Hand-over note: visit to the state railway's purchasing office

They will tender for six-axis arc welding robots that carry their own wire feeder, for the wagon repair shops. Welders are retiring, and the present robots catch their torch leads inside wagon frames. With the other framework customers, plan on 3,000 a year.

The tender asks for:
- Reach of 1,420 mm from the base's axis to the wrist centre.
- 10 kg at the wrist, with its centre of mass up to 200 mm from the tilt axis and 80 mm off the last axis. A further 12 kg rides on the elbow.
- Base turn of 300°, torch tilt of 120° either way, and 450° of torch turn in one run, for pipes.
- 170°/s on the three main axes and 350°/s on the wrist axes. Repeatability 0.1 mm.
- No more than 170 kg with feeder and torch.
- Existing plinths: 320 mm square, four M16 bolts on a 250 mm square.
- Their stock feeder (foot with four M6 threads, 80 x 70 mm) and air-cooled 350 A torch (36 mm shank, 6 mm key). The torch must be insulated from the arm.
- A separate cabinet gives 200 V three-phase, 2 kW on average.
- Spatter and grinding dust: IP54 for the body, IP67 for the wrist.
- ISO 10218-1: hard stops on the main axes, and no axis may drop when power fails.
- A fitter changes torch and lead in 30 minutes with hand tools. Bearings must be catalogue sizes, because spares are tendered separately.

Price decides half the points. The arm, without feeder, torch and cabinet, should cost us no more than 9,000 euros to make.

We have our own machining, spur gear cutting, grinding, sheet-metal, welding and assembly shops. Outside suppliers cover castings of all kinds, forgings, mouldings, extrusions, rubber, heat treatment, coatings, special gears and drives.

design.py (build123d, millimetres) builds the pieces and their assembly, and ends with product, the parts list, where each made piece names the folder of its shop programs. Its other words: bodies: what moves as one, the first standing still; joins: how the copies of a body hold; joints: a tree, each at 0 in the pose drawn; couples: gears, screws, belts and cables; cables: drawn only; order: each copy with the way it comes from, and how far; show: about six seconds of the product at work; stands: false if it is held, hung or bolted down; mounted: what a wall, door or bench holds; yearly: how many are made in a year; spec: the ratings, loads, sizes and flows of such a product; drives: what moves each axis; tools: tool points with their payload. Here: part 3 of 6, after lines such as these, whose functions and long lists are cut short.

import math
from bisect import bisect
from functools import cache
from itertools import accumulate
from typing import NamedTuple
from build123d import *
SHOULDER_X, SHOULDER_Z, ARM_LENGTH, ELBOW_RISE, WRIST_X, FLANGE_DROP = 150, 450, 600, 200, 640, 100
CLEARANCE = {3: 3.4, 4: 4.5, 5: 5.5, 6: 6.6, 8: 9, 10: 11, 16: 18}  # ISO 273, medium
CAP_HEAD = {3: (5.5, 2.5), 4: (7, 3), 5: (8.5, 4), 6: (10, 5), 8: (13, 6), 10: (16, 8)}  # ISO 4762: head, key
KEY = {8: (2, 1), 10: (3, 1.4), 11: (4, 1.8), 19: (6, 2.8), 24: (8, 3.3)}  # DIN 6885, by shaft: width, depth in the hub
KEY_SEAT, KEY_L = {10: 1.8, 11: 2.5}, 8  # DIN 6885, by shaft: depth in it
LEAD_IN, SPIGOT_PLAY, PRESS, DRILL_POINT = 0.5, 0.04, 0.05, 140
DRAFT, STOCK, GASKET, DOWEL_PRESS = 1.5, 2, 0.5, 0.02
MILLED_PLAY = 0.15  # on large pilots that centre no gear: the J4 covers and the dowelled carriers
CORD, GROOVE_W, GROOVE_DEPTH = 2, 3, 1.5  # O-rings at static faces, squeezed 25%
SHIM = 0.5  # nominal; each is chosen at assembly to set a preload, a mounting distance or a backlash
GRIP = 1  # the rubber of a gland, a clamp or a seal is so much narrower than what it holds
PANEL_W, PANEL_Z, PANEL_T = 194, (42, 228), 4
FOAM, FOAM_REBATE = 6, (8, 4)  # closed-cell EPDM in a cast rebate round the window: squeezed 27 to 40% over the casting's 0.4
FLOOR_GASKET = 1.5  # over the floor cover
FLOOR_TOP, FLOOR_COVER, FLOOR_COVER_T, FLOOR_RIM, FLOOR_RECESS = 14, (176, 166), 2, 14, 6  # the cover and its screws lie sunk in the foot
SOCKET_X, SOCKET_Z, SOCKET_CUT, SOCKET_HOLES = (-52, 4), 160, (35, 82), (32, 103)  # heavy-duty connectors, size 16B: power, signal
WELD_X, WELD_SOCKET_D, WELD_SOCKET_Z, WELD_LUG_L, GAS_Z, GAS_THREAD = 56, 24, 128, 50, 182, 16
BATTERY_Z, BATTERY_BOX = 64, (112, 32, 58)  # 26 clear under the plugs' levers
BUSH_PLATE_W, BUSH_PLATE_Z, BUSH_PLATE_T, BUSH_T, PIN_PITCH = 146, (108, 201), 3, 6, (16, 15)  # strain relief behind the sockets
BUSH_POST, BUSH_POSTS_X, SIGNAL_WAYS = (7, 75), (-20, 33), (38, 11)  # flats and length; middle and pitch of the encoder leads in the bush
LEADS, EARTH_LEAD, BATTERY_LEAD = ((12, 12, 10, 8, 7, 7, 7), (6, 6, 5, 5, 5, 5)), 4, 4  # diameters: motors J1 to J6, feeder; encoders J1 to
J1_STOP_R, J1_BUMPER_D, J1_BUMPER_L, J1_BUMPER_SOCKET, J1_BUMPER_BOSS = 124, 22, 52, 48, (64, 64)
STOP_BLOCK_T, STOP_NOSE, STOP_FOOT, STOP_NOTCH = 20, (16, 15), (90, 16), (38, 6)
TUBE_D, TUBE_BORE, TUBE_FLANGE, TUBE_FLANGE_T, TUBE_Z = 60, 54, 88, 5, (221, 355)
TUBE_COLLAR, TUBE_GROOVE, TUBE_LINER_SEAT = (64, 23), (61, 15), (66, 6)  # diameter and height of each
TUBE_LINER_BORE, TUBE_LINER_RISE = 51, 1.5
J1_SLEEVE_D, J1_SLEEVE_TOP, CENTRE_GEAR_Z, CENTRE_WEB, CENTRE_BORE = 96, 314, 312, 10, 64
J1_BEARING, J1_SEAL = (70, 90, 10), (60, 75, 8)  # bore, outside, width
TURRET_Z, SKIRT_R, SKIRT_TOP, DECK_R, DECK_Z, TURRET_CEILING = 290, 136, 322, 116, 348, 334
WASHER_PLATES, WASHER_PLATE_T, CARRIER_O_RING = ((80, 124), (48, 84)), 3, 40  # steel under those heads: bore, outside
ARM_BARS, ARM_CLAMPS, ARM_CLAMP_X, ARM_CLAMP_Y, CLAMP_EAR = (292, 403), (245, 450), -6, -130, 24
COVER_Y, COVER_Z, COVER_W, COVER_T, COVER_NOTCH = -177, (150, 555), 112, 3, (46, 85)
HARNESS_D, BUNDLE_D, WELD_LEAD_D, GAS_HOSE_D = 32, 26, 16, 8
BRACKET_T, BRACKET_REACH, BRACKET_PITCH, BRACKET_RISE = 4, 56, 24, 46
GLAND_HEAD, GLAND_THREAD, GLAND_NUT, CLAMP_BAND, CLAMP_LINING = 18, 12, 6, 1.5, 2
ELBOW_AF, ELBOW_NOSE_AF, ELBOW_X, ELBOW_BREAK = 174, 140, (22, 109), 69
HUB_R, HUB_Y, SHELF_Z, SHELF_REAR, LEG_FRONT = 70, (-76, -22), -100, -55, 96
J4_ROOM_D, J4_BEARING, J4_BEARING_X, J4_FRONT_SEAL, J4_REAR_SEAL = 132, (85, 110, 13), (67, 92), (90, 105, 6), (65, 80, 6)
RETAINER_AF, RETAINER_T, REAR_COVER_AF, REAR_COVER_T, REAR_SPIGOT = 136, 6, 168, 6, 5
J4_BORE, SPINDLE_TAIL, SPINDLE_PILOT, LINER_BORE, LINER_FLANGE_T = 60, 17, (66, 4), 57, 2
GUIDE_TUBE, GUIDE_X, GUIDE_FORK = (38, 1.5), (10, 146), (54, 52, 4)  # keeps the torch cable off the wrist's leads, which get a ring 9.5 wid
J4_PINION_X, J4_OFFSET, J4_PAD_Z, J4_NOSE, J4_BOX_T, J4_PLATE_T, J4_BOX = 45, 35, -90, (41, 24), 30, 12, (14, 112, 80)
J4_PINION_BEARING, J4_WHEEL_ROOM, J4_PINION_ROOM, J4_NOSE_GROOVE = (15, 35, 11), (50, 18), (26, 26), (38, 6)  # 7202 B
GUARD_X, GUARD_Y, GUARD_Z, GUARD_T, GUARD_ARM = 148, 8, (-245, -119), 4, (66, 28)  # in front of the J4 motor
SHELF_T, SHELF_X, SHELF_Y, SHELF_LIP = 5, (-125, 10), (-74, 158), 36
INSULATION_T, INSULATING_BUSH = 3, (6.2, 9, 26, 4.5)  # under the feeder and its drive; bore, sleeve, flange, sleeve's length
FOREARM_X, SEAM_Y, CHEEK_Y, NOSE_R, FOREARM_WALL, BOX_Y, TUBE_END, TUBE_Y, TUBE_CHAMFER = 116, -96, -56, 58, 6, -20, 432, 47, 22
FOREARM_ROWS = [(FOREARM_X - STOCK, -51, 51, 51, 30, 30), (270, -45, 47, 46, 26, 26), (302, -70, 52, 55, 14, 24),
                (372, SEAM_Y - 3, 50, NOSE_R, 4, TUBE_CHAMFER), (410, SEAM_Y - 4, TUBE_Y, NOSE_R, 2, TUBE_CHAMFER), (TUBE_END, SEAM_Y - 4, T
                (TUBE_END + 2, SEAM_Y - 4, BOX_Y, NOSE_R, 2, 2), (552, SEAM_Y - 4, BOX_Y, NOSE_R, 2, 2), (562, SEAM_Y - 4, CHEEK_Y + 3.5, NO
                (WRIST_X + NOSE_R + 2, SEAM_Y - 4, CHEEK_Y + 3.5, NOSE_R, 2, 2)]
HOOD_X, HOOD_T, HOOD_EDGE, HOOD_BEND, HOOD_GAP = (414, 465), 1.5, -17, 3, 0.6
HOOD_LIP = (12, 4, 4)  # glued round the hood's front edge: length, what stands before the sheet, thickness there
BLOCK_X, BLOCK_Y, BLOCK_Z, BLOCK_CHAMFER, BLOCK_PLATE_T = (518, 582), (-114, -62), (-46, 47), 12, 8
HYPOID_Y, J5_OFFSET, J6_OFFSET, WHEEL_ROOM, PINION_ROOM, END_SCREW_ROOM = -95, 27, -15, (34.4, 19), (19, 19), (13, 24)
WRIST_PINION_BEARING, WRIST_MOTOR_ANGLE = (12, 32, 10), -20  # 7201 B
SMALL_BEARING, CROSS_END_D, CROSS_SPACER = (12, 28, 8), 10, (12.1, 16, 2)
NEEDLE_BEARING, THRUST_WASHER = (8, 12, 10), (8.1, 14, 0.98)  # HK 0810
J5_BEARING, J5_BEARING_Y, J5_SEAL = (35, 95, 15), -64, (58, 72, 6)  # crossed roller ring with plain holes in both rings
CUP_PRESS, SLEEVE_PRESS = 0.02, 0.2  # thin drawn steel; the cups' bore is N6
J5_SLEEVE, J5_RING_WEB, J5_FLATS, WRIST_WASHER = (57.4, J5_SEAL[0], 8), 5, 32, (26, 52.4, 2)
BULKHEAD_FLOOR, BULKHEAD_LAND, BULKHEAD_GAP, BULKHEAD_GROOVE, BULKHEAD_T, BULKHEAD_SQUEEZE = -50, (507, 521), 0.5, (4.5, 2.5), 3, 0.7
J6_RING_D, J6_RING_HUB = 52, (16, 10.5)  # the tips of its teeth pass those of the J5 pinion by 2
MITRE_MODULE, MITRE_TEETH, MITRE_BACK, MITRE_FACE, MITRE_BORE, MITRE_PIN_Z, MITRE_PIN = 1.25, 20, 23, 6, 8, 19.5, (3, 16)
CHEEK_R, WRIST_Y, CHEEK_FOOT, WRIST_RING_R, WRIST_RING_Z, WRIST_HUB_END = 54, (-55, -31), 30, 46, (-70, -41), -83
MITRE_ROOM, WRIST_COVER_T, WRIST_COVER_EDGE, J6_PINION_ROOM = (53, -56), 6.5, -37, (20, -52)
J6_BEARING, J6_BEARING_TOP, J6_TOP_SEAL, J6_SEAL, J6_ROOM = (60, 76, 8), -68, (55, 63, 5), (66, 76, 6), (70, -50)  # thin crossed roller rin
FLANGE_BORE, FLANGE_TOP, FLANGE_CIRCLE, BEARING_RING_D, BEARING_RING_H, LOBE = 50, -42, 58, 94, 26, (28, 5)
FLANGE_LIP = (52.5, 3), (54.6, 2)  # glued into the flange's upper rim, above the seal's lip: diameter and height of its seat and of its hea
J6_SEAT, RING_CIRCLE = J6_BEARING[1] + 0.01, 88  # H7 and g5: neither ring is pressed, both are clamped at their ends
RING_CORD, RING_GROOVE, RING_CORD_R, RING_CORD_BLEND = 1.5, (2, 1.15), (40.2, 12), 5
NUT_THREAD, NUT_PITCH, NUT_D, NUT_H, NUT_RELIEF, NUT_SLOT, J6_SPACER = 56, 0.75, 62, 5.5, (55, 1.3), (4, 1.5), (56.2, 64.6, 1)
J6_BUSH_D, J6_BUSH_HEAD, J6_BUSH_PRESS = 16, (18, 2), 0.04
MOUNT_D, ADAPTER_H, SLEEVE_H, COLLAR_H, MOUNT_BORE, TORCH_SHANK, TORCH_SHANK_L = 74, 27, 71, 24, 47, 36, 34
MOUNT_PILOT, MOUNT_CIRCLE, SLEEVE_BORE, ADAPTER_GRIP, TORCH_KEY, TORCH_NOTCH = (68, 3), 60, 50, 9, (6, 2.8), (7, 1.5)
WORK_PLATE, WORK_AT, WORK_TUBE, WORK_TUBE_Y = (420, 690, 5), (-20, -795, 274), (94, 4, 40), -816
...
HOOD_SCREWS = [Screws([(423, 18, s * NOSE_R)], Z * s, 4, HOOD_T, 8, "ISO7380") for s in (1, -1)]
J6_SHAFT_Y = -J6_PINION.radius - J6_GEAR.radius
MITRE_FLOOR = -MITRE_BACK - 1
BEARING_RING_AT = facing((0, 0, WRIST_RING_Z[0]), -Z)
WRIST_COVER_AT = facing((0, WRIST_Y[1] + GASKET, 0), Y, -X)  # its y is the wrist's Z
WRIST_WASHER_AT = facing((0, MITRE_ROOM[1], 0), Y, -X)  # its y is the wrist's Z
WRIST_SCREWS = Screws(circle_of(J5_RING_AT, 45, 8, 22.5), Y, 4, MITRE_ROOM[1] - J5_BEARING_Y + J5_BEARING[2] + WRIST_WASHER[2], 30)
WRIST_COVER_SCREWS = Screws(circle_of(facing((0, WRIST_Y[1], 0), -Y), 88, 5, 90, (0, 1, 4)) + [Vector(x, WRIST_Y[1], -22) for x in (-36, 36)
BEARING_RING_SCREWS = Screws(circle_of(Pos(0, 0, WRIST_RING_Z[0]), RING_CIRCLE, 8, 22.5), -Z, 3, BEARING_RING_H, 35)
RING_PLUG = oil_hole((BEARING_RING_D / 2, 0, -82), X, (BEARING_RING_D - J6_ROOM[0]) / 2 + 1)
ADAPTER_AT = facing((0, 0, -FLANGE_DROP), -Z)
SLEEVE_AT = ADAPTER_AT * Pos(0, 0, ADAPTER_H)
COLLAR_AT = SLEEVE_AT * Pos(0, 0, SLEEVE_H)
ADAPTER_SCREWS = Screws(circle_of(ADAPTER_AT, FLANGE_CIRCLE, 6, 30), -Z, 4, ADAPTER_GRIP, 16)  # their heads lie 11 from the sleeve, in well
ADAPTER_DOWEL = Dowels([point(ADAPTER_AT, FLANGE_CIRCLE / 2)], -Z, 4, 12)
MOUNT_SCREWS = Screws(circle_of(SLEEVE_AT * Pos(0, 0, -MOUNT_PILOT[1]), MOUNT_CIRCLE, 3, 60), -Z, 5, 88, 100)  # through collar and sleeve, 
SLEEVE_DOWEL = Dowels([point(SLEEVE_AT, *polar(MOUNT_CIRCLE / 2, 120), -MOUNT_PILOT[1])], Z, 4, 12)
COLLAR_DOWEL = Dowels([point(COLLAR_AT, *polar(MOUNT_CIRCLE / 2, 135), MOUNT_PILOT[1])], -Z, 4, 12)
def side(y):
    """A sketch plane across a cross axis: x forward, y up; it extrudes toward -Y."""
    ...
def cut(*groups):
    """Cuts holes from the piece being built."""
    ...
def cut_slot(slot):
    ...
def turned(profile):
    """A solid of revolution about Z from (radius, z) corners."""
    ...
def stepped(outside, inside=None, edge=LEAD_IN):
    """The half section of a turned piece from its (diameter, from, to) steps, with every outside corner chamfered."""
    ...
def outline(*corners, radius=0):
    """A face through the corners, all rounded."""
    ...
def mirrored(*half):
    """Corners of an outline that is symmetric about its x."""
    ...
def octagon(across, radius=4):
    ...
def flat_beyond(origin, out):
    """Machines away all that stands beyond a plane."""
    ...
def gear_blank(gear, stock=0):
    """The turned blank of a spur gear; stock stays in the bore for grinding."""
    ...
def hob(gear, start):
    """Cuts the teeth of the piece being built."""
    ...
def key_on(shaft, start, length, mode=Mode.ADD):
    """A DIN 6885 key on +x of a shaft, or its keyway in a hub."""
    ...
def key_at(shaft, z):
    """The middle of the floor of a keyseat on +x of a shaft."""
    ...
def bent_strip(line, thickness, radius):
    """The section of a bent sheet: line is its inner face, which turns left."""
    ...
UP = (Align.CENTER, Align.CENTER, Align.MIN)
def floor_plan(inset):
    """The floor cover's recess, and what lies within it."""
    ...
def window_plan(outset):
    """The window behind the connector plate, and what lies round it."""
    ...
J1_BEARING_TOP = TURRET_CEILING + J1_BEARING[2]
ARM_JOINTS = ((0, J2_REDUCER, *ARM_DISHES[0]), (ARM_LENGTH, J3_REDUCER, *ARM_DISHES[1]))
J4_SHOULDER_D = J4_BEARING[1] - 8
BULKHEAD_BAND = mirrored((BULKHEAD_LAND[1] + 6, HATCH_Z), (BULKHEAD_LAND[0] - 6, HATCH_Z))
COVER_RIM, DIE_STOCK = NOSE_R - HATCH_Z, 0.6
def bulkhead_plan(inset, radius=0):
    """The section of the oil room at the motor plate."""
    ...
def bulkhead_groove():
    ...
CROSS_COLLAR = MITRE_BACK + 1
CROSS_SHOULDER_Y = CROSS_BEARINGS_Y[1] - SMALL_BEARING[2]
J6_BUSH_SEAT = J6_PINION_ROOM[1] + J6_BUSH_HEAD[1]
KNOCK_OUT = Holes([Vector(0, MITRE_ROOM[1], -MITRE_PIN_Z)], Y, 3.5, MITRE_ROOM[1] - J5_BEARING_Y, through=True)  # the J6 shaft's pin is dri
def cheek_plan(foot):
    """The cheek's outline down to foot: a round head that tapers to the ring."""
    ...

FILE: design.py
WRIST_COVER_HOLES = [WRIST_COVER_SCREWS.clear(bottom=GASKET).seen_from(WRIST_COVER_AT)]
WRIST_COVER_ROOM, WRIST_COVER_NOTCH = 58, 7.5


@cache
def wrist_cover_casting():
    with BuildPart() as cover:
        extrude(cheek_plan(WRIST_COVER_EDGE), WRIST_COVER_T, dir=Z, taper=12)
        extrude(cheek_plan(WRIST_COVER_EDGE), DIE_STOCK, dir=-Z, taper=3)
        with Locations((0, 0, -1)):
            Cone(WRIST_COVER_ROOM / 2 + 1, WRIST_COVER_ROOM / 2, WRIST_COVER_T - 1.5, align=UP, mode=Mode.SUBTRACT)
        heads = WRIST_COVER_HOLES[0].mouths
        with BuildSketch(Plane.XY.offset(heads[0].Z)):  # the screw heads lie in notches of the rim
            for head in heads:
                SlotCenterPoint((1.25 * head.X, 1.25 * head.Y), (head.X, head.Y), WRIST_COVER_NOTCH)
        extrude(amount=WRIST_COVER_T, taper=-3, mode=Mode.SUBTRACT)
    return cover.part


def make_wrist_cover():
    with BuildPart() as cover:
        add(wrist_cover_casting())
        flat_beyond((0, 0, 0), -Z)
        cut(*WRIST_COVER_HOLES)
    return cover.part


def make_wrist_gasket():
    with BuildPart() as gasket:
        extrude(cheek_plan(WRIST_COVER_EDGE), GASKET, dir=-Z)
        Cylinder(WRIST_COVER_ROOM / 2 + 1, 2, mode=Mode.SUBTRACT)
        cut(WRIST_COVER_SCREWS.clear().seen_from(WRIST_COVER_AT))
    return gasket.part


# Turned pieces and gears

TUBE_L = TUBE_Z[1] - TUBE_Z[0]
CABLE_TUBE = stepped([(TUBE_FLANGE - SPIGOT_PLAY, 0, TUBE_FLANGE_T), (TUBE_COLLAR[0] - 0.2, TUBE_FLANGE_T, TUBE_COLLAR[1]), (TUBE_D, TUBE_COLLAR[1], TUBE_L)], [(TUBE_BORE, 0, TUBE_L)], 1.2)
TUBE_AT = Pos(0, 0, TUBE_Z[0])
CABLE_TUBE_HOLES = [TUBE_SCREWS.clear().seen_from(TUBE_AT)]

def make_cable_tube():
    with BuildPart() as tube:
        add(turned(CABLE_TUBE))
        o_ring_groove(TUBE_GROOVE[0], TUBE_GROOVE[1], 1, GROOVE_W)
        cut(*CABLE_TUBE_HOLES)
    return tube.part


TUBE_LINER = stepped([(TUBE_LINER_SEAT[0] - 1, 0.1 - TUBE_LINER_SEAT[1], 0), (TUBE_BORE - 0.2, 0, TUBE_L + TUBE_LINER_RISE)], [(TUBE_LINER_BORE, 0.1 - TUBE_LINER_SEAT[1], TUBE_L + TUBE_LINER_RISE)])


def make_j1_liner():
    """Keeps the leads off the steel; its flange is shut in under the tube."""
    with BuildPart() as liner:
        add(turned(TUBE_LINER))
    return liner.part


J1_BUMPER = stepped([(J1_BUMPER_D - SPIGOT_PLAY, -J1_BUMPER_L, J1_BUMPER_SOCKET)], edge=1)


def make_j1_bumper():
    with BuildPart() as bumper:
        add(turned(J1_BUMPER))
        cut(J1_BUMPER_SCREW.tapped().seen_from(J1_BUMPER_AT))
    return bumper.part


CENTRE_GEAR_HOLES = [h.seen_from(CENTRE_GEAR_AT) for h in (CENTRE_GEAR_SCREWS.clear(), CENTRE_GEAR_SCREWS.sunk(CENTRE_GEAR_Z + CENTRE_GEAR.width - J1_SLEEVE_TOP))]
CENTRE_JOURNAL = (TURRET_CEILING - CENTRE_GEAR_Z, J1_BEARING_TOP - CENTRE_GEAR_Z)


def centre_gear_blank(stock=0):
    recess = J1_SLEEVE_TOP - CENTRE_GEAR_Z
    return stepped([(2 * (CENTRE_GEAR.radius + CENTRE_GEAR.module), 0, CENTRE_GEAR.width), (J1_BEARING[0] + 3, CENTRE_GEAR.width, CENTRE_JOURNAL[0]), (full(J1_BEARING[0]) + 2 * stock, *CENTRE_JOURNAL)],
                   [(J1_SLEEVE_D + SPIGOT_PLAY - 2 * stock, 0, recess), (CENTRE_BORE, recess, CENTRE_JOURNAL[1])])


def make_centre_gear():
    with BuildPart() as gear:
        add(turned(centre_gear_blank()))
        hob(CENTRE_GEAR, 0)
        cut(*CENTRE_GEAR_HOLES)
    return gear.part


def spur_gear(gear, keyed=True):
    with BuildPart() as wheel:
        add(turned(gear_blank(gear)))
        hob(gear, gear.hub_l)
        if keyed:
            key_on(gear.bore, 0, gear.length, Mode.SUBTRACT)
    return wheel.part


def make_j1_pinion():
    return spur_gear(J1_PINION)


def make_j4_pinion():
    return spur_gear(J4_PINION)


def make_j4_wheel():
    return spur_gear(J4_WHEEL)


def make_wrist_pinion():
    return spur_gear(WRIST_PINION)


def make_wrist_wheel():
    return spur_gear(WRIST_WHEEL)


def make_j6_gear():
    return spur_gear(J6_GEAR, keyed=False)


SPINDLE_END = FOREARM_X + SPINDLE_PILOT[1]
SPINDLE_SHOULDER = J4_BEARING_X[1] + J4_BEARING[2] + SHIM
SPINDLE_TRACKS = [(J4_REAR_SEAL[0], SPINDLE_TAIL, J4_BEARING_X[0]), (full(J4_BEARING[0]), J4_BEARING_X[0], SPINDLE_SHOULDER), (J4_FRONT_SEAL[0], SPINDLE_SHOULDER, FOREARM_X)]
J4_SPINDLE_HOLES = [h.seen_from(J4_AXIS) for h in (Holes(SPINDLE_SCREWS.at(0), X, CLEARANCE[5], FOREARM_X - J4_BEARING_X[0], through=True), SPINDLE_DOWEL.reamed(-1))]


def spindle_blank(stock=0):
    return stepped([*[(d + 2 * stock, *ends) for d, *ends in SPINDLE_TRACKS], (SPINDLE_PILOT[0] - SPIGOT_PLAY, FOREARM_X, SPINDLE_END)], [(J4_BORE, SPINDLE_TAIL, SPINDLE_END)])


def make_j4_spindle():
    with BuildPart() as spindle:
        add(turned(spindle_blank()))
        cut(*J4_SPINDLE_HOLES)
    return spindle.part


J4_SPACER = J4_SHOULDER_D + 1, J4_BEARING[1] - 0.1, J4_BEARING_X[1] - J4_BEARING_X[0] - J4_BEARING[2]


def j4_spacer_blank(stock=0):
    return stepped([(J4_SPACER[1], -stock, J4_SPACER[2] + stock)], [(J4_SPACER[0], -stock, J4_SPACER[2] + stock)], 0.3 + stock)


def make_j4_spacer():
    """Between the outer rings; it is ground to grades of 0.02, so that the retainer nips them against the shoulder."""
    with BuildPart() as spacer:
        add(turned(j4_spacer_blank()))
    return spacer.part


LINER_END = SPINDLE_END + LINER_FLANGE_T - 0.1
J4_LINER = stepped([(J4_BORE - 0.2, SPINDLE_TAIL, SPINDLE_END), (SPINDLE_PILOT[0] - 1, SPINDLE_END, LINER_END)], [(LINER_BORE, SPINDLE_TAIL, LINER_END)])


def make_j4_liner():
    """Keeps the leads off the turning steel; its flange is shut in between spindle and forearm."""
    with BuildPart() as liner:
        add(turned(J4_LINER))
    return liner.part


MITRE_SEAT = (MITRE_BORE - 0.01, MITRE_MODULE * MITRE_TEETH / 2 - 3, MITRE_BACK)  # diameter, from, to; along each shaft from the apex
MITRE_PIN_HOLE = Holes([Vector(MITRE_BORE / 2, 0, MITRE_PIN_Z)], X, MITRE_PIN[0], MITRE_BORE, through=True)
CROSS_RING_SEAT = J6_SHAFT_Y - CROSS_SHOULDER_Y + CROSS_SPACER[2]
CROSS_JOURNAL_END, CROSS_END = CROSS_RING_SEAT - CROSS_SPACER[2] / 2, CROSS_RING_SEAT + J6_RING_HUB[1] - 0.5
CROSS_KEY_AT = key_at(CROSS_END_D, (CROSS_RING_SEAT + CROSS_END) / 2)
# The end screw clamps ring gear, spacer, inner rings and shim against the collar. The pair has its preload ground in; the shim places the mitre gear, the spacer the ring gear
CROSS_SHAFT = stepped([MITRE_SEAT, (SMALL_BEARING[0] + 3.5, MITRE_BACK, CROSS_COLLAR), (SMALL_BEARING[0] - 0.01, CROSS_COLLAR, CROSS_JOURNAL_END),  # g5: it slides into its bearings
                       (CROSS_END_D - 0.01, CROSS_JOURNAL_END, CROSS_END)], edge=0.3)
CROSS_END_SCREW = Screws([(0, 0, CROSS_END)], Z, 4, 2, 10)
J6_SHAFT_COLLAR = 1 - J6_PINION_ROOM[1]
J6_SHAFT_TEETH = J6_SHAFT_COLLAR + J6_PINION.hub_l


def make_cross_shaft():
    with BuildPart() as shaft:
        add(turned(CROSS_SHAFT))
        add(CROSS_KEY_AT * make_key(CROSS_END_D), mode=Mode.SUBTRACT)
        cut(MITRE_PIN_HOLE, CROSS_END_SCREW.tapped())
    return shaft.part


J6_BUSH = stepped([(J6_BUSH_HEAD[0], J6_PINION_ROOM[1], J6_BUSH_SEAT), (J6_BUSH_D + J6_BUSH_PRESS, J6_BUSH_SEAT, MITRE_FLOOR)], [(NEEDLE_BEARING[1] - CUP_PRESS, J6_PINION_ROOM[1], MITRE_FLOOR)])


def make_j6_bush():
    """Of the graded thrust washers on its ends, the upper places the mitre gear and the lower leaves 0.04 of end float."""
    with BuildPart() as bush:
        add(turned(J6_BUSH))
    return bush.part


def j6_shaft_blank(stock=0):
    return stepped([(MITRE_SEAT[0] + 2 * stock, MITRE_SEAT[1], J6_SHAFT_COLLAR), (J6_PINION.hub, J6_SHAFT_COLLAR, J6_SHAFT_TEETH),
                    (2 * (J6_PINION.radius + J6_PINION.module), J6_SHAFT_TEETH, J6_SHAFT_TEETH + J6_PINION.width)], edge=0.3)


def make_j6_pinion_shaft():
    with BuildPart() as shaft:
        add(turned(j6_shaft_blank()))
        hob(J6_PINION, J6_SHAFT_TEETH)
        cut(MITRE_PIN_HOLE)
    return shaft.part


J6_GEAR_TOP, J6_BEARING_FOOT = J6_BEARING_TOP + J6_SPACER[2] + J6_GEAR.length, J6_BEARING_TOP - J6_BEARING[2]
# The nut clamps gear, spacer and inner ring against the shoulder: each seat ends short of what it carries
JOURNAL_TOP, GEAR_SEAT_TOP, NUT_TOP = J6_BEARING_TOP - 0.3, J6_GEAR_TOP - 0.3, J6_GEAR_TOP + NUT_H
FLANGE_TRACKS = [(J6_SEAL[0], -FLANGE_DROP, J6_BEARING_FOOT), (J6_BEARING[0] - 0.01, J6_BEARING_FOOT, JOURNAL_TOP), (J6_GEAR.bore + PRESS, JOURNAL_TOP, GEAR_SEAT_TOP),
                 (J6_TOP_SEAL[0], NUT_TOP, FLANGE_TOP)]
FLANGE_HOLES = [ADAPTER_SCREWS.tapped(), ADAPTER_DOWEL.reamed(-1), pocket((0, 0, FLANGE_TOP), Z, *FLANGE_LIP[0], FLANGE_BORE)]
FLANGE_MARK = zero_mark((-J6_SEAL[0] / 2, 0, 2 - FLANGE_DROP), -X)


def flange_blank(stock=0):
    *seats, track = [(d + 2 * stock, *ends) for d, *ends in FLANGE_TRACKS]
    return stepped([*seats, (NUT_THREAD, GEAR_SEAT_TOP, NUT_TOP), track], [(FLANGE_BORE, -FLANGE_DROP, FLANGE_TOP)], 0.4)


def make_flange():
    with BuildPart() as flange:
        add(turned(flange_blank()))
        o_ring_groove(NUT_RELIEF[0], GEAR_SEAT_TOP, 1, NUT_RELIEF[1])
        cut(*FLANGE_HOLES, FLANGE_MARK)
    return flange.part


def make_flange_lip():
    """Keeps the hose off the flange's upper rim."""
    (spigot, depth), (head, height) = FLANGE_LIP
    with BuildPart() as lip:
        add(turned(stepped([(spigot - 0.1, 0.1 - depth, 0), (head, 0, height)], [(FLANGE_BORE, 0.1 - depth, height)], 0)))
        fillet(lip.edges().group_by(Axis.Z)[-1], 1)
    return lip.part


def nut_blank(bore):
    r, R, mouth = bore / 2, NUT_D / 2, NUT_THREAD / 2 + 0.1
    return ((mouth, 0), (R - 0.3, 0), (R, 0.3), (R, NUT_H - 0.3), (R - 0.3, NUT_H), (mouth, NUT_H), (r, NUT_H - mouth + r), (r, mouth - r))


def make_flange_nut():
    with BuildPart() as nut:
        add(turned(nut_blank(NUT_THREAD)))
        with Locations((0, 0, NUT_H - NUT_SLOT[1])):  # for a face spanner
            Box(NUT_D + 2, *NUT_SLOT, align=UP, mode=Mode.SUBTRACT)
    return nut.part


J6_RING_SHIM = J6_ROOM[0], J6_BEARING[1] - 0.1, SHIM  # graded, so that the outer ring is nipped by 0.02 as the bearing ring seats
RING_SEAT_DEPTH = WRIST_RING_Z[0] - J6_BEARING_FOOT + SHIM
RING_BORES = [(J6_SEAT, 0, RING_SEAT_DEPTH), (J6_ROOM[0], RING_SEAT_DEPTH, BEARING_RING_H - J6_SEAL[2]), (J6_SEAL[1], BEARING_RING_H - J6_SEAL[2], BEARING_RING_H)]
BEARING_RING = stepped([(2 * -J6_SHAFT_Y + LOBE[0] + 1, 0, LOBE[1]), (BEARING_RING_D, LOBE[1], BEARING_RING_H)], RING_BORES, 0.3)
BEARING_RING_HOLES = [h.seen_from(BEARING_RING_AT) for h in (BEARING_RING_SCREWS.clear(), RING_PLUG, zero_mark((-BEARING_RING_D / 2, 0, 6 - FLANGE_DROP), -X))]


def cord_plan(beyond=0):
    """What the bearing ring's cord encloses, out to so far beyond its middle."""
    (big, small), lobe = RING_CORD_R, Vector(0, -J6_SHAFT_Y)
    y = ((big + RING_CORD_BLEND) ** 2 - (small + RING_CORD_BLEND) ** 2 + lobe.Y ** 2) / (2 * lobe.Y)
    blend = Vector(math.sqrt((big + RING_CORD_BLEND) ** 2 - y ** 2), y)
    start, end = blend.normalized() * (big + beyond), lobe + (blend - lobe).normalized() * (small + beyond)
    with BuildSketch(mode=Mode.PRIVATE) as plan:
        with BuildLine():
            ThreePointArc(start, (0, -big - beyond), (-start.X, start.Y))
            ThreePointArc(end, lobe + Y * (small + beyond), (-end.X, end.Y))
            mirror(RadiusArc(start, end, RING_CORD_BLEND - beyond), Plane.YZ)
        make_face()
    return plan.sketch.face()


def lobe_plan():
    """The ring's rim, drawn out along two tangents to the lobe that shuts the J6 pinion's room."""
    big, small, span = BEARING_RING_D / 2, LOBE[0] / 2, -J6_SHAFT_Y
    angle = math.degrees(math.asin((big - small) / span))
    (x, y), (u, v) = polar(big, angle), polar(small, angle)
    with BuildSketch(mode=Mode.PRIVATE) as plan:
        with BuildLine():
            ThreePointArc((x, y), (0, -big), (-x, y))
            Line((-x, y), (-u, span + v))
            ThreePointArc((-u, span + v), (0, span + small), (u, span + v))
            Line((u, span + v), (x, y))
        make_face()
    return plan.sketch.face()


def make_bearing_ring():
    with BuildPart() as ring:
        add(turned(BEARING_RING))
        extrude(lobe_plan(), BEARING_RING_H, dir=Z, mode=Mode.INTERSECT)
        extrude(cord_plan(RING_GROOVE[0] / 2) - cord_plan(-RING_GROOVE[0] / 2), RING_GROOVE[1], dir=Z, mode=Mode.SUBTRACT)
        cut(*BEARING_RING_HOLES)
    return ring.part


def make_ring_cord():
    """As it lies in its groove."""
    path = cord_plan().outer_wire()
    with BuildPart() as cord:
        with BuildSketch(Plane(path @ 0, z_dir=path % 0)):
            Circle(RING_CORD / 2)
        sweep(path=path)
    return cord.part


# Flange, adapter, sleeve, collar and torch each have a pilot and a dowel or key, so that the torch goes back one way only
ADAPTER = stepped([(FLANGE_BORE - SPIGOT_PLAY, -3, 0), (MOUNT_D, 0, ADAPTER_H)], [(MOUNT_BORE, -3, ADAPTER_H - MOUNT_PILOT[1]), (MOUNT_PILOT[0], ADAPTER_H - MOUNT_PILOT[1], ADAPTER_H)], 0.3)
ADAPTER_HOLES = [h.seen_from(ADAPTER_AT) for h in (ADAPTER_SCREWS.clear(), ADAPTER_SCREWS.sunk(ADAPTER_H - MOUNT_PILOT[1]), ADAPTER_DOWEL.reamed(1), MOUNT_SCREWS.tapped(), SLEEVE_DOWEL.reamed(1))]
ADAPTER_RIM_HOLES = [Holes([way * MOUNT_D / 2 + Z * 4], way, 4, 2, "sink") for way in circle_of(Pos(), 2, 12, 15)]
SLEEVE_ENDS, SLEEVE_GAP = (-MOUNT_PILOT[1], SLEEVE_H + MOUNT_PILOT[1]), 0.2  # it bears on its ends
SLEEVE = stepped([(MOUNT_PILOT[0] - SPIGOT_PLAY, SLEEVE_ENDS[0], SLEEVE_GAP), (MOUNT_D, SLEEVE_GAP, SLEEVE_H - SLEEVE_GAP), (MOUNT_PILOT[0] - SPIGOT_PLAY, SLEEVE_H - SLEEVE_GAP, SLEEVE_ENDS[1])],
                 [(SLEEVE_BORE, *SLEEVE_ENDS)], 0.3)
SLEEVE_HOLES = [h.seen_from(SLEEVE_AT) for h in (MOUNT_SCREWS.clear(SLEEVE_ENDS[1] - SLEEVE_ENDS[0]), SLEEVE_DOWEL.reamed(-1), COLLAR_DOWEL.reamed(-1))]
COLLAR = stepped([(MOUNT_D + 1, 0, COLLAR_H)], [(MOUNT_PILOT[0], 0, MOUNT_PILOT[1]), (TORCH_SHANK, MOUNT_PILOT[1], COLLAR_H)], 0.3)
COLLAR_SCREW_Z, COLLAR_SCREW_L = COLLAR_H / 2, 16
COLLAR_SCREWS = ((X, TORCH_SHANK / 2 + TORCH_KEY[1] - 0.3), (Y, TORCH_SHANK / 2 - TORCH_NOTCH[1]), (-Y, TORCH_SHANK / 2 - TORCH_NOTCH[1]))  # way and tip: on the key, and in the two notches
COLLAR_HOLES = [h.seen_from(COLLAR_AT) for h in (MOUNT_SCREWS.clear(bottom=SLEEVE_ENDS[1] - SLEEVE_ENDS[0]), MOUNT_SCREWS.sunk(MOUNT_PILOT[1] + SLEEVE_H + COLLAR_H), COLLAR_DOWEL.reamed(1))]
COLLAR_JIG_HOLES = [Holes([way * (MOUNT_D + 1) / 2 + Z * COLLAR_SCREW_Z], way, 5, (MOUNT_D + 1 - TORCH_SHANK) / 2 + 0.5, "tap", True) for way, _ in COLLAR_SCREWS]


def make_torch_adapter():
    with BuildPart() as adapter:
        add(turned(ADAPTER))
        cut(*ADAPTER_HOLES, *ADAPTER_RIM_HOLES)
    return adapter.part


def make_torch_sleeve():
    with BuildPart() as sleeve:
        add(turned(SLEEVE))
        cut(*SLEEVE_HOLES)
    return sleeve.part


def make_torch_collar():
    with BuildPart() as collar:
        add(turned(COLLAR))
        Box(TORCH_SHANK / 2 + TORCH_KEY[1], TORCH_KEY[0], COLLAR_H, align=(Align.MIN, Align.CENTER, Align.MIN), mode=Mode.SUBTRACT)
        cut(*COLLAR_HOLES, *COLLAR_JIG_HOLES)
    return collar.part


# Milled plates and gear housings

RETAINER_PILOT, RETAINER_SPIGOT = J4_BEARING[1] - MILLED_PLAY - 0.02, ELBOW_X[1] - J4_BEARING_X[1] - J4_BEARING[2]
RETAINER_HOLES = [seat((0, 0, -RETAINER_SPIGOT), -Z, J4_FRONT_SEAL[1], RETAINER_SPIGOT + RETAINER_T - 2), pocket((0, 0, RETAINER_T - 2), -Z, J4_FRONT_SEAL[0] + 2, 2, through=True),
                  RETAINER_SCREWS.clear().seen_from(RETAINER_AT), zero_mark((0, -FOREARM_ROWS[0][3] - 3.5, RETAINER_T), Z)]
REAR_COVER_HOLES = [seat((0, 0, -REAR_SPIGOT), -Z, J4_REAR_SEAL[1], REAR_SPIGOT + REAR_COVER_T - 2), pocket((0, 0, REAR_COVER_T - 2), -Z, J4_REAR_SEAL[0] + 2, 2, through=True),
                    *[h.seen_from(REAR_COVER_AT) for h in (REAR_COVER_SCREWS._replace(points=REAR_COVER_CIRCLE).clear(), GUIDE_SCREWS.tapped(REAR_COVER_T + REAR_SPIGOT))]]


def octagonal_cover(across, thickness, spigot_d, spigot, holes):
    with BuildPart() as cover:
        extrude(octagon(across, 6), thickness)
        with Locations((0, 0, -spigot)):
            add(turned(stepped([(spigot_d - SPIGOT_PLAY, 0, spigot + 1)])))
        cut(*holes)
    return cover.part


def make_j4_retainer():
    return octagonal_cover(RETAINER_AF, RETAINER_T, RETAINER_PILOT, RETAINER_SPIGOT, RETAINER_HOLES)


def make_j4_rear_cover():
    return octagonal_cover(REAR_COVER_AF, REAR_COVER_T, J4_ROOM_D, REAR_SPIGOT, REAR_COVER_HOLES)


J4_BOX_PLAN = mirrored((J4_BOX[0] - J4_PINION_X, J4_BOX[2] / 2), (J4_BOX[1] - J4_PINION_X, J4_BOX[2] / 2))
J4_WHEEL_FLOOR = J4_BOX_T - J4_WHEEL_ROOM[1]
J4_PINION_SEAT, WRIST_PINION_SEAT = ((tight(size[1]), size[2]) for size in (J4_PINION_BEARING, WRIST_PINION_BEARING))
J4_BOX_HOLES = [pocket((0, 0, J4_BOX_T), Z, *J4_WHEEL_ROOM), pocket((J4_SPAN, 0, J4_BOX_T), Z, *J4_PINION_ROOM), seat((0, 0, J4_WHEEL_FLOOR), Z, *J4_PINION_SEAT),
                seat((0, 0, -J4_NOSE[1]), -Z, *J4_PINION_SEAT), Holes([Vector(0, 0, J4_WHEEL_FLOOR)], Z, 25, J4_WHEEL_FLOOR + J4_NOSE[1], "bore", True),
                *[h.seen_from(J4_BOX_AT) for h in (J4_BOX_SCREWS.clear(J4_BOX_T), J4_PLATE_DOWELS.reamed(-1))]]
J4_PLATE_DOWEL_HOLE, J4_PLATE_SLOT = (cutout.seen_from(J4_PLATE_AT) for cutout in J4_PLATE_DOWELS.hole_and_slot(J4_PLATE_T))
J4_PLATE_HOLES = [seat((J4_SPAN, 0, J4_PLATE_T), Z, SERVO_60.pilot, SERVO_60.shoulder + 1), pocket((J4_SPAN, 0, J4_PLATE_T), Z, J4_PINION_ROOM[0], J4_PLATE_T, through=True),
                  *[h.seen_from(J4_PLATE_AT) for h in (J4_BOX_SCREWS.clear(bottom=J4_BOX_T), J4_BOX_SCREWS.sunk(J4_BOX_T + J4_PLATE_T), J4_MOTOR_SCREWS.tapped(J4_PLATE_T), J4_DRAIN)],
                  J4_PLATE_DOWEL_HOLE]
J4_PLATE_JIG_HOLES = [GUARD_SCREWS.tapped().seen_from(J4_PLATE_AT)]


def make_j4_pinion_housing():
    with BuildPart() as housing:
        extrude(outline(*J4_BOX_PLAN, radius=8), J4_BOX_T)
        with Locations((0, 0, -J4_NOSE[1])):
            add(turned(stepped([(J4_NOSE[0] - SPIGOT_PLAY, 0, J4_NOSE[1] + 1)])))
        o_ring_groove(J4_NOSE_GROOVE[0], -J4_NOSE_GROOVE[1], -1, GROOVE_W)
        cut(*J4_BOX_HOLES)
    return housing.part


def make_j4_motor_plate():
    with BuildPart() as plate:
        extrude(outline(*J4_BOX_PLAN, radius=8), J4_PLATE_T)
        cut(*J4_PLATE_HOLES, *J4_PLATE_JIG_HOLES)
        cut_slot(J4_PLATE_SLOT)
    return plate.part


def block_plan(inner):
    """The section of the wrist's gear block, whose outer corners clear the side cover."""
    outer, (low, high), c = BLOCK_Y[0], BLOCK_Z, BLOCK_CHAMFER
    return outline((inner, low), (inner, high), (outer + c, high), (outer, high - c), (outer, low + c), (outer + c, low), radius=2)


BLOCK_L = BLOCK_X[1] - BLOCK_X[0]
WHEEL_AXES, PINION_AXES = ([Vector(at.position.Y, at.position.Z) for at in places] for places in (WRIST_WHEELS, WRIST_MOTORS))
BLOCK_DOWEL_HOLE, BLOCK_SLOT = (cutout.seen_from(BLOCK_AT) for cutout in BLOCK_SEAT_DOWELS.hole_and_slot())
BLOCK_HOLES = [Holes(WHEEL_AXES, -Z, *WHEEL_ROOM, "pocket"), Holes(PINION_AXES, -Z, *PINION_ROOM, "pocket"), Holes(PINION_AXES, -Z, *END_SCREW_ROOM, "sink"),
               Holes([p + Z * WHEEL_ROOM[1] for p in WHEEL_AXES], -Z, *WRIST_PINION_SEAT, "seat"), Holes([p + Z * BLOCK_L for p in WHEEL_AXES], Z, *WRIST_PINION_SEAT, "seat"),
               Holes([p + Z * WHEEL_ROOM[1] for p in WHEEL_AXES], -Z, 20, BLOCK_L - WHEEL_ROOM[1], "bore", True),
               *[h.seen_from(BLOCK_AT) for h in (BLOCK_PLATE_SCREWS.tapped(), BLOCK_DOWELS.reamed(-1), BLOCK_SCREWS.clear(), BLOCK_SCREWS.sunk(BLOCK_Y[1] - BLOCK_Y[0]))], BLOCK_DOWEL_HOLE]
BLOCK_PLATE_DOWEL_HOLE, BLOCK_PLATE_SLOT = (cutout.seen_from(BLOCK_PLATE_AT) for cutout in BLOCK_DOWELS.hole_and_slot())
BLOCK_PLATE_HOLES = [Holes(PINION_AXES, -Z, SERVO_40.pilot, SERVO_40.shoulder + 0.5, "seat"), Holes(PINION_AXES, -Z, PINION_ROOM[0], BLOCK_PLATE_T, "pocket", True),
                     *[h.seen_from(BLOCK_PLATE_AT) for h in (WRIST_MOTOR_SCREWS.tapped(BLOCK_PLATE_T), BLOCK_PLATE_SCREWS.clear(), BLOCK_PLATE_SCREWS.sunk(BLOCK_PLATE_T))], BLOCK_PLATE_DOWEL_HOLE]


def make_wrist_gear_block():
    with BuildPart() as block:
        extrude(block_plan(BLOCK_Y[1] - SHIM), BLOCK_L)
        cut(*BLOCK_HOLES)
        cut_slot(BLOCK_SLOT)
    return block.part


def make_wrist_motor_plate():
    with BuildPart() as plate:
        extrude(bulkhead_plan(BULKHEAD_GAP, 2), BLOCK_PLATE_T)
        with BuildSketch(Plane.XY.offset(BLOCK_PLATE_T / 2)):
            add(bulkhead_plan(0))
            add(bulkhead_groove(), mode=Mode.SUBTRACT)
        extrude(amount=BULKHEAD_GROOVE[0] / 2, both=True, mode=Mode.SUBTRACT)
        cut(*BLOCK_PLATE_HOLES)
        cut_slot(BLOCK_PLATE_SLOT)
    return plate.part


# Sheet and plate

PANEL_HOLES = [h.seen_from(PANEL) for h in (PANEL_SCREWS.clear(), SOCKET_SCREWS.tapped(PANEL_T), WELD_SOCKET_SCREWS.tapped(PANEL_T), BATTERY_SCREWS.tapped(PANEL_T),
                                            EARTH_SCREW.tapped(PANEL_T), BUSH_POSTS.tapped(PANEL_T))]
BATTERY_LEAD_HOLE = 10

def panel_plan():
    return Pos(0, sum(PANEL_Z) / 2) * outline(*mirrored((PANEL_W / 2, (PANEL_Z[1] - PANEL_Z[0]) / 2), (-PANEL_W / 2, (PANEL_Z[1] - PANEL_Z[0]) / 2)), radius=6)


def make_connector_plate():
    with BuildPart() as plate:
        with BuildSketch():
            add(panel_plan())
            with Locations(*[(x, SOCKET_Z) for x in SOCKET_X]):
                RectangleRounded(*SOCKET_CUT, 2, mode=Mode.SUBTRACT)
            for at, d in (((WELD_X, WELD_SOCKET_Z), WELD_SOCKET_D), ((WELD_X, GAS_Z), GAS_THREAD + 0.5), ((0, BATTERY_Z), BATTERY_LEAD_HOLE)):
                with Locations(at):
                    Circle(d / 2, mode=Mode.SUBTRACT)
        extrude(amount=PANEL_T)
        cut(*PANEL_HOLES)
    return plate.part


def make_panel_gasket():
    with BuildPart() as gasket:
        extrude(window_plan(FOAM_REBATE[0] - 0.5) - window_plan(0), FOAM, dir=-Z)
    return gasket.part


def make_floor_cover():
    with BuildPart() as cover:
        extrude(floor_plan(0.5), FLOOR_COVER_T)
        cut(FLOOR_SCREWS.clear().seen_from(FLOOR_COVER_AT))
    return cover.part


def make_floor_gasket():
    with BuildPart() as gasket:
        extrude(Pos(0, 0, FLOOR_COVER_T) * (floor_plan(0.5) - floor_plan(FLOOR_RIM)), FLOOR_GASKET, dir=Z)
        cut(FLOOR_SCREWS.clear().seen_from(FLOOR_COVER_AT))
    return gasket.part


def bush_plan(play):
    """The outline of the cable bush and its plate, with the ways of the welding lead and the gas hose."""
    with BuildSketch(mode=Mode.PRIVATE) as plan:
        with Locations((0, sum(BUSH_PLATE_Z) / 2)):
            RectangleRounded(BUSH_PLATE_W, BUSH_PLATE_Z[1] - BUSH_PLATE_Z[0], 6)
        for z, d in ((WELD_SOCKET_Z, WELD_LEAD_D), (GAS_Z, GAS_HOSE_D)):
            with Locations((WELD_X, z)):
                Circle(d / 2 + play, mode=Mode.SUBTRACT)
    return plan.sketch.face()


def make_bush_plate():
    with BuildPart() as plate:
        with BuildSketch():
            add(bush_plan(2.5))
            for x, size in ((SOCKET_X[0], (2 * PIN_PITCH[0] + 2, 4 * PIN_PITCH[1] + 4)), (SIGNAL_WAYS[0], (2 * SIGNAL_WAYS[1] + 1, 3 * SIGNAL_WAYS[1] + 1))):
                with Locations((x, SOCKET_Z)):
                    RectangleRounded(*size, 4, mode=Mode.SUBTRACT)
        extrude(amount=BUSH_PLATE_T)
        cut(BUSH_SCREWS.clear().seen_from(BUSH_PLATE_AT))
    return plate.part


def make_cable_bush():
    """Grips the leads on their jackets, 67 behind the sockets; from here they hang in a loop, free up to the turret."""
    with BuildPart() as bush:
        with BuildSketch():
            add(bush_plan(-GRIP / 4))
            for at, d in zip(sum(BUSH_WAYS, []), sum(LEADS, ())):
                with Locations(at):
                    Circle(d / 2 - GRIP / 4, mode=Mode.SUBTRACT)
        extrude(amount=-BUSH_T)
        cut(BUSH_SCREWS.sunk(BUSH_SCREWS.grip + BUSH_T).seen_from(BUSH_PLATE_AT))
    return bush.part


def drilled_ring(bore, outside, thickness, screws, place):
    with BuildPart() as ring:
        add(make_ring(bore, outside, thickness))
        cut(Holes([Vector(p.X, p.Y, thickness) for p in screws.clear().seen_from(place).mouths], Z, CLEARANCE[screws.d], thickness, through=True))
    return ring.part


WASHER_PLATES_AT = [facing((0, floor, z), -Y) for z, _, _, floor in ARM_JOINTS]


def make_j2_washer_plate():
    return drilled_ring(*WASHER_PLATES[0], WASHER_PLATE_T, J2_CARRIER_SCREWS, WASHER_PLATES_AT[0])


def make_j3_washer_plate():
    return drilled_ring(*WASHER_PLATES[1], WASHER_PLATE_T, J3_CARRIER_SCREWS, WASHER_PLATES_AT[1])


def make_wrist_washer_plate():
    with BuildPart() as plate:
        add(drilled_ring(*WRIST_WASHER, WRIST_SCREWS, WRIST_WASHER_AT))
        cut(KNOCK_OUT._replace(above=WRIST_WASHER[2]).seen_from(WRIST_WASHER_AT))
    return plate.part


def make_j4_ring_shim():
    """Ground to grades of 0.02; it sets the backlash of the J4 hypoid set."""
    return drilled_ring(J4_REAR_SEAL[0] + 0.4, race(J4_BEARING) - 1, J4_SHIM_T, SPINDLE_SCREWS, J4_AXIS)


def make_block_shim():
    """Ground to grades of 0.02; it sets the backlash of the J5 hypoid set."""
    with BuildPart() as shim:
        with BuildSketch():
            add(outline(*mirrored((BLOCK_X[1], -BLOCK_Z[0]), (BULKHEAD_BAND[0][0], -BLOCK_Z[0])), radius=2))
            for these in (BLOCK_SCREWS, BLOCK_SEAT_DOWELS):
                with Locations(*[(p.X, p.Z) for p in map(Vector, these.points)]):
                    Circle(CLEARANCE[these.d] / 2, mode=Mode.SUBTRACT)
        extrude(amount=SHIM)
    return shim.part


STOP_BLOCK_HOLES = [h.seen_from(STOP_BLOCK_AT) for h in (STOP_BLOCK_SCREWS.clear(), STOP_BLOCK_SCREWS.sunk(STOP_FOOT[1]))]


def make_stop_block():
    foot, nose = STOP_FOOT[0] / 2 - 0.15, STOP_NOSE[0] / 2
    with BuildPart() as block:
        extrude(outline((-foot, -STOP_FOOT[1]), (foot, -STOP_FOOT[1]), (foot, 0), (nose, 0), (nose, STOP_NOSE[1]), (-nose, STOP_NOSE[1]), (-nose, 0), (-foot, 0), radius=2), STOP_BLOCK_T)
        cut(*STOP_BLOCK_HOLES)
    return block.part


# Harness and welding lead. On the turret both lie low, so that the lower arm passes over them when it leans back
GLANDS = HARNESS_GLAND, LEAD_GLAND
ELBOW_GLANDS = (BRACKET_REACH, 0), (BRACKET_REACH - 2, BRACKET_RISE)
# The harness leaves far back, so that its loop of 0.8 m bends on 3.5 diameters with the arm leant right back
TURRET_GLANDS, GLAND_RIM = ((220, -36), (148, -12)), 28


def bracket(corners, places):
    with BuildPart() as plate:
        with BuildSketch():
            add(outline((-10, -22), *corners, (-10, 22), radius=9))
            for at, gland in zip(places, GLANDS):
                with Locations(at):
                    Circle((gland.thread + 0.5) / 2, mode=Mode.SUBTRACT)
            with GridLocations(1, BRACKET_PITCH, 1, 2):
                Circle(CLEARANCE[6] / 2, mode=Mode.SUBTRACT)
        extrude(amount=BRACKET_T)
    return plate.part


def make_harness_bracket():
    return bracket([(BRACKET_REACH + x, y) for x, y in ((-14, -28), (28, -28), (28, 22), (16, BRACKET_RISE + 20), (-22, BRACKET_RISE + 20), (-34, 22))], ELBOW_GLANDS)


def make_turret_bracket():
    (x, y), (lead_x, _) = TURRET_GLANDS
    end = [(x + GLAND_RIM * i, y + GLAND_RIM * j) for i, j in ((-1, -1), (1, -1), (1, 1))]
    return bracket([(lead_x - GLAND_RIM, -28), *end, (lead_x - GLAND_RIM, 22)], TURRET_GLANDS)


def make_guide_fork():
    """Welded to the guide tube; the wrist's leads pass on its open side."""
    with BuildPart() as fork:
        with BuildSketch():
            RectangleRounded(*GUIDE_FORK[:2], 3, align=(Align.MIN, Align.CENTER))
            Circle(GUIDE_TUBE[0] / 2, mode=Mode.SUBTRACT)
        extrude(amount=GUIDE_FORK[2])
        cut(GUIDE_SCREWS.clear().seen_from(GUIDE_FORK_AT))
    return fork.part


def make_guide_tube():
    with BuildPart() as tube:
        with BuildSketch(Plane.XY.offset(GUIDE_X[0])):
            Circle(GUIDE_TUBE[0] / 2)
            Circle(GUIDE_TUBE[0] / 2 - GUIDE_TUBE[1], mode=Mode.SUBTRACT)
        extrude(amount=GUIDE_X[1] - GUIDE_X[0])
    return tube.part


CABLE_COVER_HOLES = [h.seen_from(COVER_AT) for h in (COVER_SCREWS.clear(), LEAD_CLAMP_SCREWS.clear(COVER_T))]


def make_cable_cover():
    with BuildPart() as cover:
        with BuildSketch() as plan:
            with Locations((0, sum(COVER_Z) / 2)):
                Rectangle(COVER_W, COVER_Z[1] - COVER_Z[0])
            with Locations(*[(ARM_CLAMP_X, z) for z in COVER_Z]):  # the harness leaves through these
                SlotOverall(2 * COVER_NOTCH[1], COVER_NOTCH[0], rotation=90, mode=Mode.SUBTRACT)
            fillet([v for v in plan.vertices() if not COVER_Z[0] + 1 < v.Y < COVER_Z[1] - 1], 8)
        extrude(amount=COVER_T)
        cut(*CABLE_COVER_HOLES)
    return cover.part


HOOD_SIDE, HOOD_FLAT = TUBE_Y + HOOD_GAP, TUBE_Y - TUBE_CHAMFER + 1
HOOD_LINE = ((HOOD_EDGE, -NOSE_R), (HOOD_FLAT, -NOSE_R), (HOOD_SIDE, HOOD_SIDE - HOOD_FLAT - NOSE_R), (HOOD_SIDE, NOSE_R + HOOD_FLAT - HOOD_SIDE), (HOOD_FLAT, NOSE_R), (HOOD_EDGE, NOSE_R))


def make_hood():
    with BuildPart() as hood:
        extrude(Plane.YZ.offset(HOOD_X[0]) * bent_strip(HOOD_LINE, HOOD_T, HOOD_BEND), HOOD_X[1] - HOOD_LIP[1] - HOOD_X[0], dir=X)
        cut(*[screws.clear() for screws in HOOD_SCREWS])
    return hood.part


def make_hood_lip():
    """Keeps the hose off the sheet's edge; inside it lies flush with the hood."""
    length, nose, thickness = HOOD_LIP
    with BuildPart() as lip:
        extrude(Plane.YZ.offset(HOOD_X[1] - length) * bent_strip(HOOD_LINE, thickness, HOOD_BEND), length, dir=X)
        fillet([e for e in lip.edges().group_by(Axis.X)[-1] if e.center().Y > HOOD_EDGE + 1], 1.5)
        extrude(Plane.YZ.offset(HOOD_X[0]) * bent_strip(HOOD_LINE, HOOD_T + 0.1, HOOD_BEND), HOOD_X[1] - nose - HOOD_X[0], dir=X, mode=Mode.SUBTRACT)
    return lip.part


SHELF_HOLES = [h.seen_from(SHELF_AT) for h in (SHELF_SCREWS.clear(), FEEDER_SCREWS.clear()._replace(d=INSULATING_BUSH[1] + 0.3))]
SHELF_LIP_Y, SHELF_BEND = 84, 6
SHELF_FLAT_END = SHELF_X[1] - SHELF_BEND - SHELF_T
SHELF_PLAN = ((SHELF_REAR + 2, SHELF_Y[0]), (SHELF_FLAT_END, SHELF_Y[0]), (SHELF_FLAT_END, SHELF_Y[1]), (SHELF_X[0], SHELF_Y[1]), (SHELF_X[0], -22))


def make_feeder_shelf():
    with BuildPart() as shelf:
        with BuildSketch() as plan:
            add(outline(*SHELF_PLAN))
            fillet([v for v in plan.vertices() if v.X < SHELF_FLAT_END - 1], 10)
        extrude(amount=SHELF_T)
        lip = ((SHELF_X[1] - SHELF_T, SHELF_T - SHELF_LIP), (SHELF_X[1] - SHELF_T, 0), (SHELF_FLAT_END - 5, 0))
        extrude(side(SHELF_Y[1]) * bent_strip(lip, SHELF_T, SHELF_BEND), SHELF_Y[1] - SHELF_LIP_Y, dir=-Y)
        cut(*SHELF_HOLES)
    return shelf.part


GUARD_SIDE = J4_OFFSET + J4_BOX[2] / 2
GUARD_FLAT_END = GUARD_SIDE - GUARD_T
GUARD_HOLES = [GUARD_SCREWS.clear().seen_from(GUARD_AT)]


def make_j4_guard():
    with BuildPart() as guard:
        with BuildSketch() as plan:
            add(outline((GUARD_Y, GUARD_Z[0]), (GUARD_FLAT_END, GUARD_Z[0]), (GUARD_FLAT_END, GUARD_Z[1]), (GUARD_Y, GUARD_Z[1])))
            fillet([v for v in plan.vertices() if v.X < GUARD_FLAT_END - 1 or v.Y < GUARD_Z[0] + 1], 6)
        extrude(amount=GUARD_T)
        arm = ((GUARD_SIDE, -GUARD_ARM[0]), (GUARD_SIDE, 0), (GUARD_FLAT_END - 5, 0))
        extrude(side(GUARD_Z[1]) * bent_strip(arm, GUARD_T, GUARD_T), GUARD_ARM[1], dir=-Y)
        cut(*GUARD_HOLES)
    return guard.part


def make_work_plate():
    with BuildPart() as plate:
        Box(*WORK_PLATE, align=(Align.CENTER, Align.CENTER, Align.MAX))
    return plate.part


def make_work_tube():
    with BuildPart() as tube:
        Cylinder(WORK_TUBE[0] / 2, WORK_TUBE[2], align=UP)
        Cylinder(WORK_TUBE[0] / 2 - WORK_TUBE[1], WORK_TUBE[2], align=UP, mode=Mode.SUBTRACT)
    return tube.part


# Standard parts


def hex_socket(top, key, depth):
    with BuildSketch(Plane.XY.offset(top), mode=Mode.PRIVATE) as socket:
        RegularPolygon(key / 2, 6, major_radius=False)
    extrude(socket.sketch, -depth, mode=Mode.SUBTRACT)


@cache
def make_screw(d, length, standard="ISO4762"):
    head, key = CAP_HEAD[d]
    top = {"ISO4762": [(head / 2, 0), (head / 2, 0.9 * d), (head / 2 - 0.1 * d, d), (0, d)], "ISO7380": [(0.95 * d, 0), (0.95 * d, 0.1 * d), (0.75 * d, 0.35 * d), (0.4 * d, 0.55 * d), (0, 0.55 * d)]}[standard]
    with BuildPart() as screw:
        add(turned(((0, -length), (0.4 * d, -length), (d / 2, 0.1 * d - length), (d / 2, 0), *top)))
        hex_socket(top[-1][1], key if standard == "ISO4762" else key - 0.5, top[-1][1] * 0.55)
    return screw.part


@cache
def make_set_screw(d, length):
    with BuildPart() as screw:
        add(turned(stepped([(d, -length, 0)], edge=0.1 * d)))
        hex_socket(0, d / 2, 0.45 * d)
    return screw.part


def make_nut():
    """ISO 4032, M5."""
    with BuildPart() as nut:
        with BuildSketch():
            RegularPolygon(4, 6, major_radius=False)
            Circle(2.5, mode=Mode.SUBTRACT)
        extrude(amount=4.7)
    return nut.part


@cache
def make_ring(bore, outside, width, edge=0):
    """A washer, a dowel or the ring of a bearing."""
    return turned(stepped([(outside, 0, width)], [(bore, 0, width)], edge))


def race(size):
    """Where a bearing's inner ring ends."""
    return size[0] + 0.32 * (size[1] - size[0])


def make_inner_ring(size):
    return make_ring(size[0], race(size), size[2], 0.3)


def make_outer_ring(size):
    return make_ring(race(size) + 0.1, size[1], size[2], 0.3)


def ball_row(size, play=0):
    """The balls of a deep-groove bearing, which keep its rings together."""
    return Pos(0, 0, 0.35 * size[2] - play) * make_ring(size[0] + 1, race(size) + 2 + 2 * play, 0.3 * size[2] + 2 * play)


def make_needle_bearing():
    """Cup and needles as one ring, to the needles' inner circle."""
    return make_ring(NEEDLE_BEARING[0] + 0.03, *NEEDLE_BEARING[1:], 0.3)


def make_shim(bearing):
    return make_ring(*shim_size(bearing))


def shim_size(bearing):
    """It bears on the inner ring alone."""
    return bearing[0] + 0.1, bearing[0] + (3.5 if bearing[0] < 30 else 5), SHIM


J5_RACE = 66


def make_j5_inner_ring():
    with BuildPart() as ring:
        add(make_ring(J5_BEARING[0], J5_RACE, J5_BEARING[2], 0.5))
        cut(WRIST_SCREWS.clear(J5_BEARING[2]).seen_from(facing((0, J5_BEARING_Y, 0), -Y)))
    return ring.part


def make_j5_outer_ring():
    with BuildPart() as ring:
        add(make_ring(J5_RACE + 0.2, J5_BEARING[1], J5_BEARING[2], 0.5))
        cut(*[h.seen_from(J5_BEARING_AT) for h in (J5_BEARING_SCREWS.clear(), J5_BEARING_SCREWS.sunk(J5_BEARING[2]))])
    return ring.part


@cache
def make_lip_seal(bore, outside, width):
    """Its back lies on z = 0; the lip is drawn as it sits on the shaft."""
    r, R = bore / 2, outside / 2
    return turned(((r + 0.8, 0), (R, 0), (R, width), (R - 1, width), (R - 1, 1.2), (r + 1.8, 1.2), (r + 1.8, width - 1), (r + 0.8, width - 1), (r, width - 1.8), (r, width - 2.2), (r + 0.8, width - 3)))


@cache
def make_o_ring(bore):
    with BuildPart() as ring:
        Torus((bore + CORD) / 2, CORD / 2)
    return ring.part


def o_ring_groove(bore, face, way, height=GROOVE_DEPTH):
    with Locations((0, 0, min(face, face + way * height))):
        add(make_ring(bore, bore + 2 * GROOVE_W, height), mode=Mode.SUBTRACT)


PLUG_THREAD = 8


@cache
def make_screw_plug(d):
    """DIN 906, with a pitch of 1."""
    with BuildPart() as plug:
        add(turned(stepped([(d, -PLUG_THREAD, 0)], edge=0.6)))
        hex_socket(0, d / 2, 4)
    return plug.part


def make_key(shaft):
    """DIN 6885 A."""
    with BuildPart(mode=Mode.PRIVATE) as key:
        with BuildSketch():
            SlotOverall(KEY_L, KEY[shaft][0])
        extrude(amount=KEY[shaft][0])
    return key.part


@cache
def make_insulating_bush():
    bore, sleeve, flange, length = INSULATING_BUSH
    return turned(stepped([(sleeve, -length, 0), (flange, 0, INSULATION_T)], [(bore, -length, INSULATION_T)], 0.3))


def make_vent():
    with BuildPart() as vent:
        add(turned(stepped([(6, -6, 0), (10, 0, 12)], [(2.5, -6, 12)])))
    return vent.part


@cache
def make_bumper(bumper):
    end, floor = 0.5 - bumper.socket, bumper.length - bumper.screw - 1
    return turned(stepped([(bumper.spigot - SPIGOT_PLAY, end, 0), (bumper.d, 0, bumper.length)], [(bumper.screw + 0.5, end, floor), (CAP_HEAD[bumper.screw][0] + 1, floor, bumper.length)]))


def hexagon(flats, start, end):
    with BuildSketch(Plane.XY.offset(start), mode=Mode.PRIVATE) as plan:
        RegularPolygon(flats / 2, 6, major_radius=False)
        fillet(plan.vertices(), flats / 8)
    extrude(plan.sketch, end - start)


def make_lock_nut(thread, flats, height):
    with BuildPart() as nut:
        hexagon(flats, 0, height)
        Cylinder(thread / 2, height, align=UP, mode=Mode.SUBTRACT)
    return nut.part


def insert_size(gland):
    return gland.lead - GRIP, gland.lead + 6, GLAND_HEAD - 3


def make_gland(gland):
    """Its head stands on z = 0; its two halves are drawn shut, as one."""
    with BuildPart() as body:
        add(turned(stepped([(gland.thread, -GLAND_THREAD, 0), (gland.flats - 2, 0, GLAND_HEAD)], edge=1)))
        hexagon(gland.flats, 0, GLAND_NUT)
        add(turned(stepped([(gland.lead + 3, -GLAND_THREAD, 1), (insert_size(gland)[1], 1, GLAND_HEAD - 2), (gland.lead + 3, GLAND_HEAD - 2, GLAND_HEAD)], edge=0)), mode=Mode.SUBTRACT)
    return body.part


def make_gland_insert(gland):
    return Pos(0, 0, 1) * make_ring(*insert_size(gland))
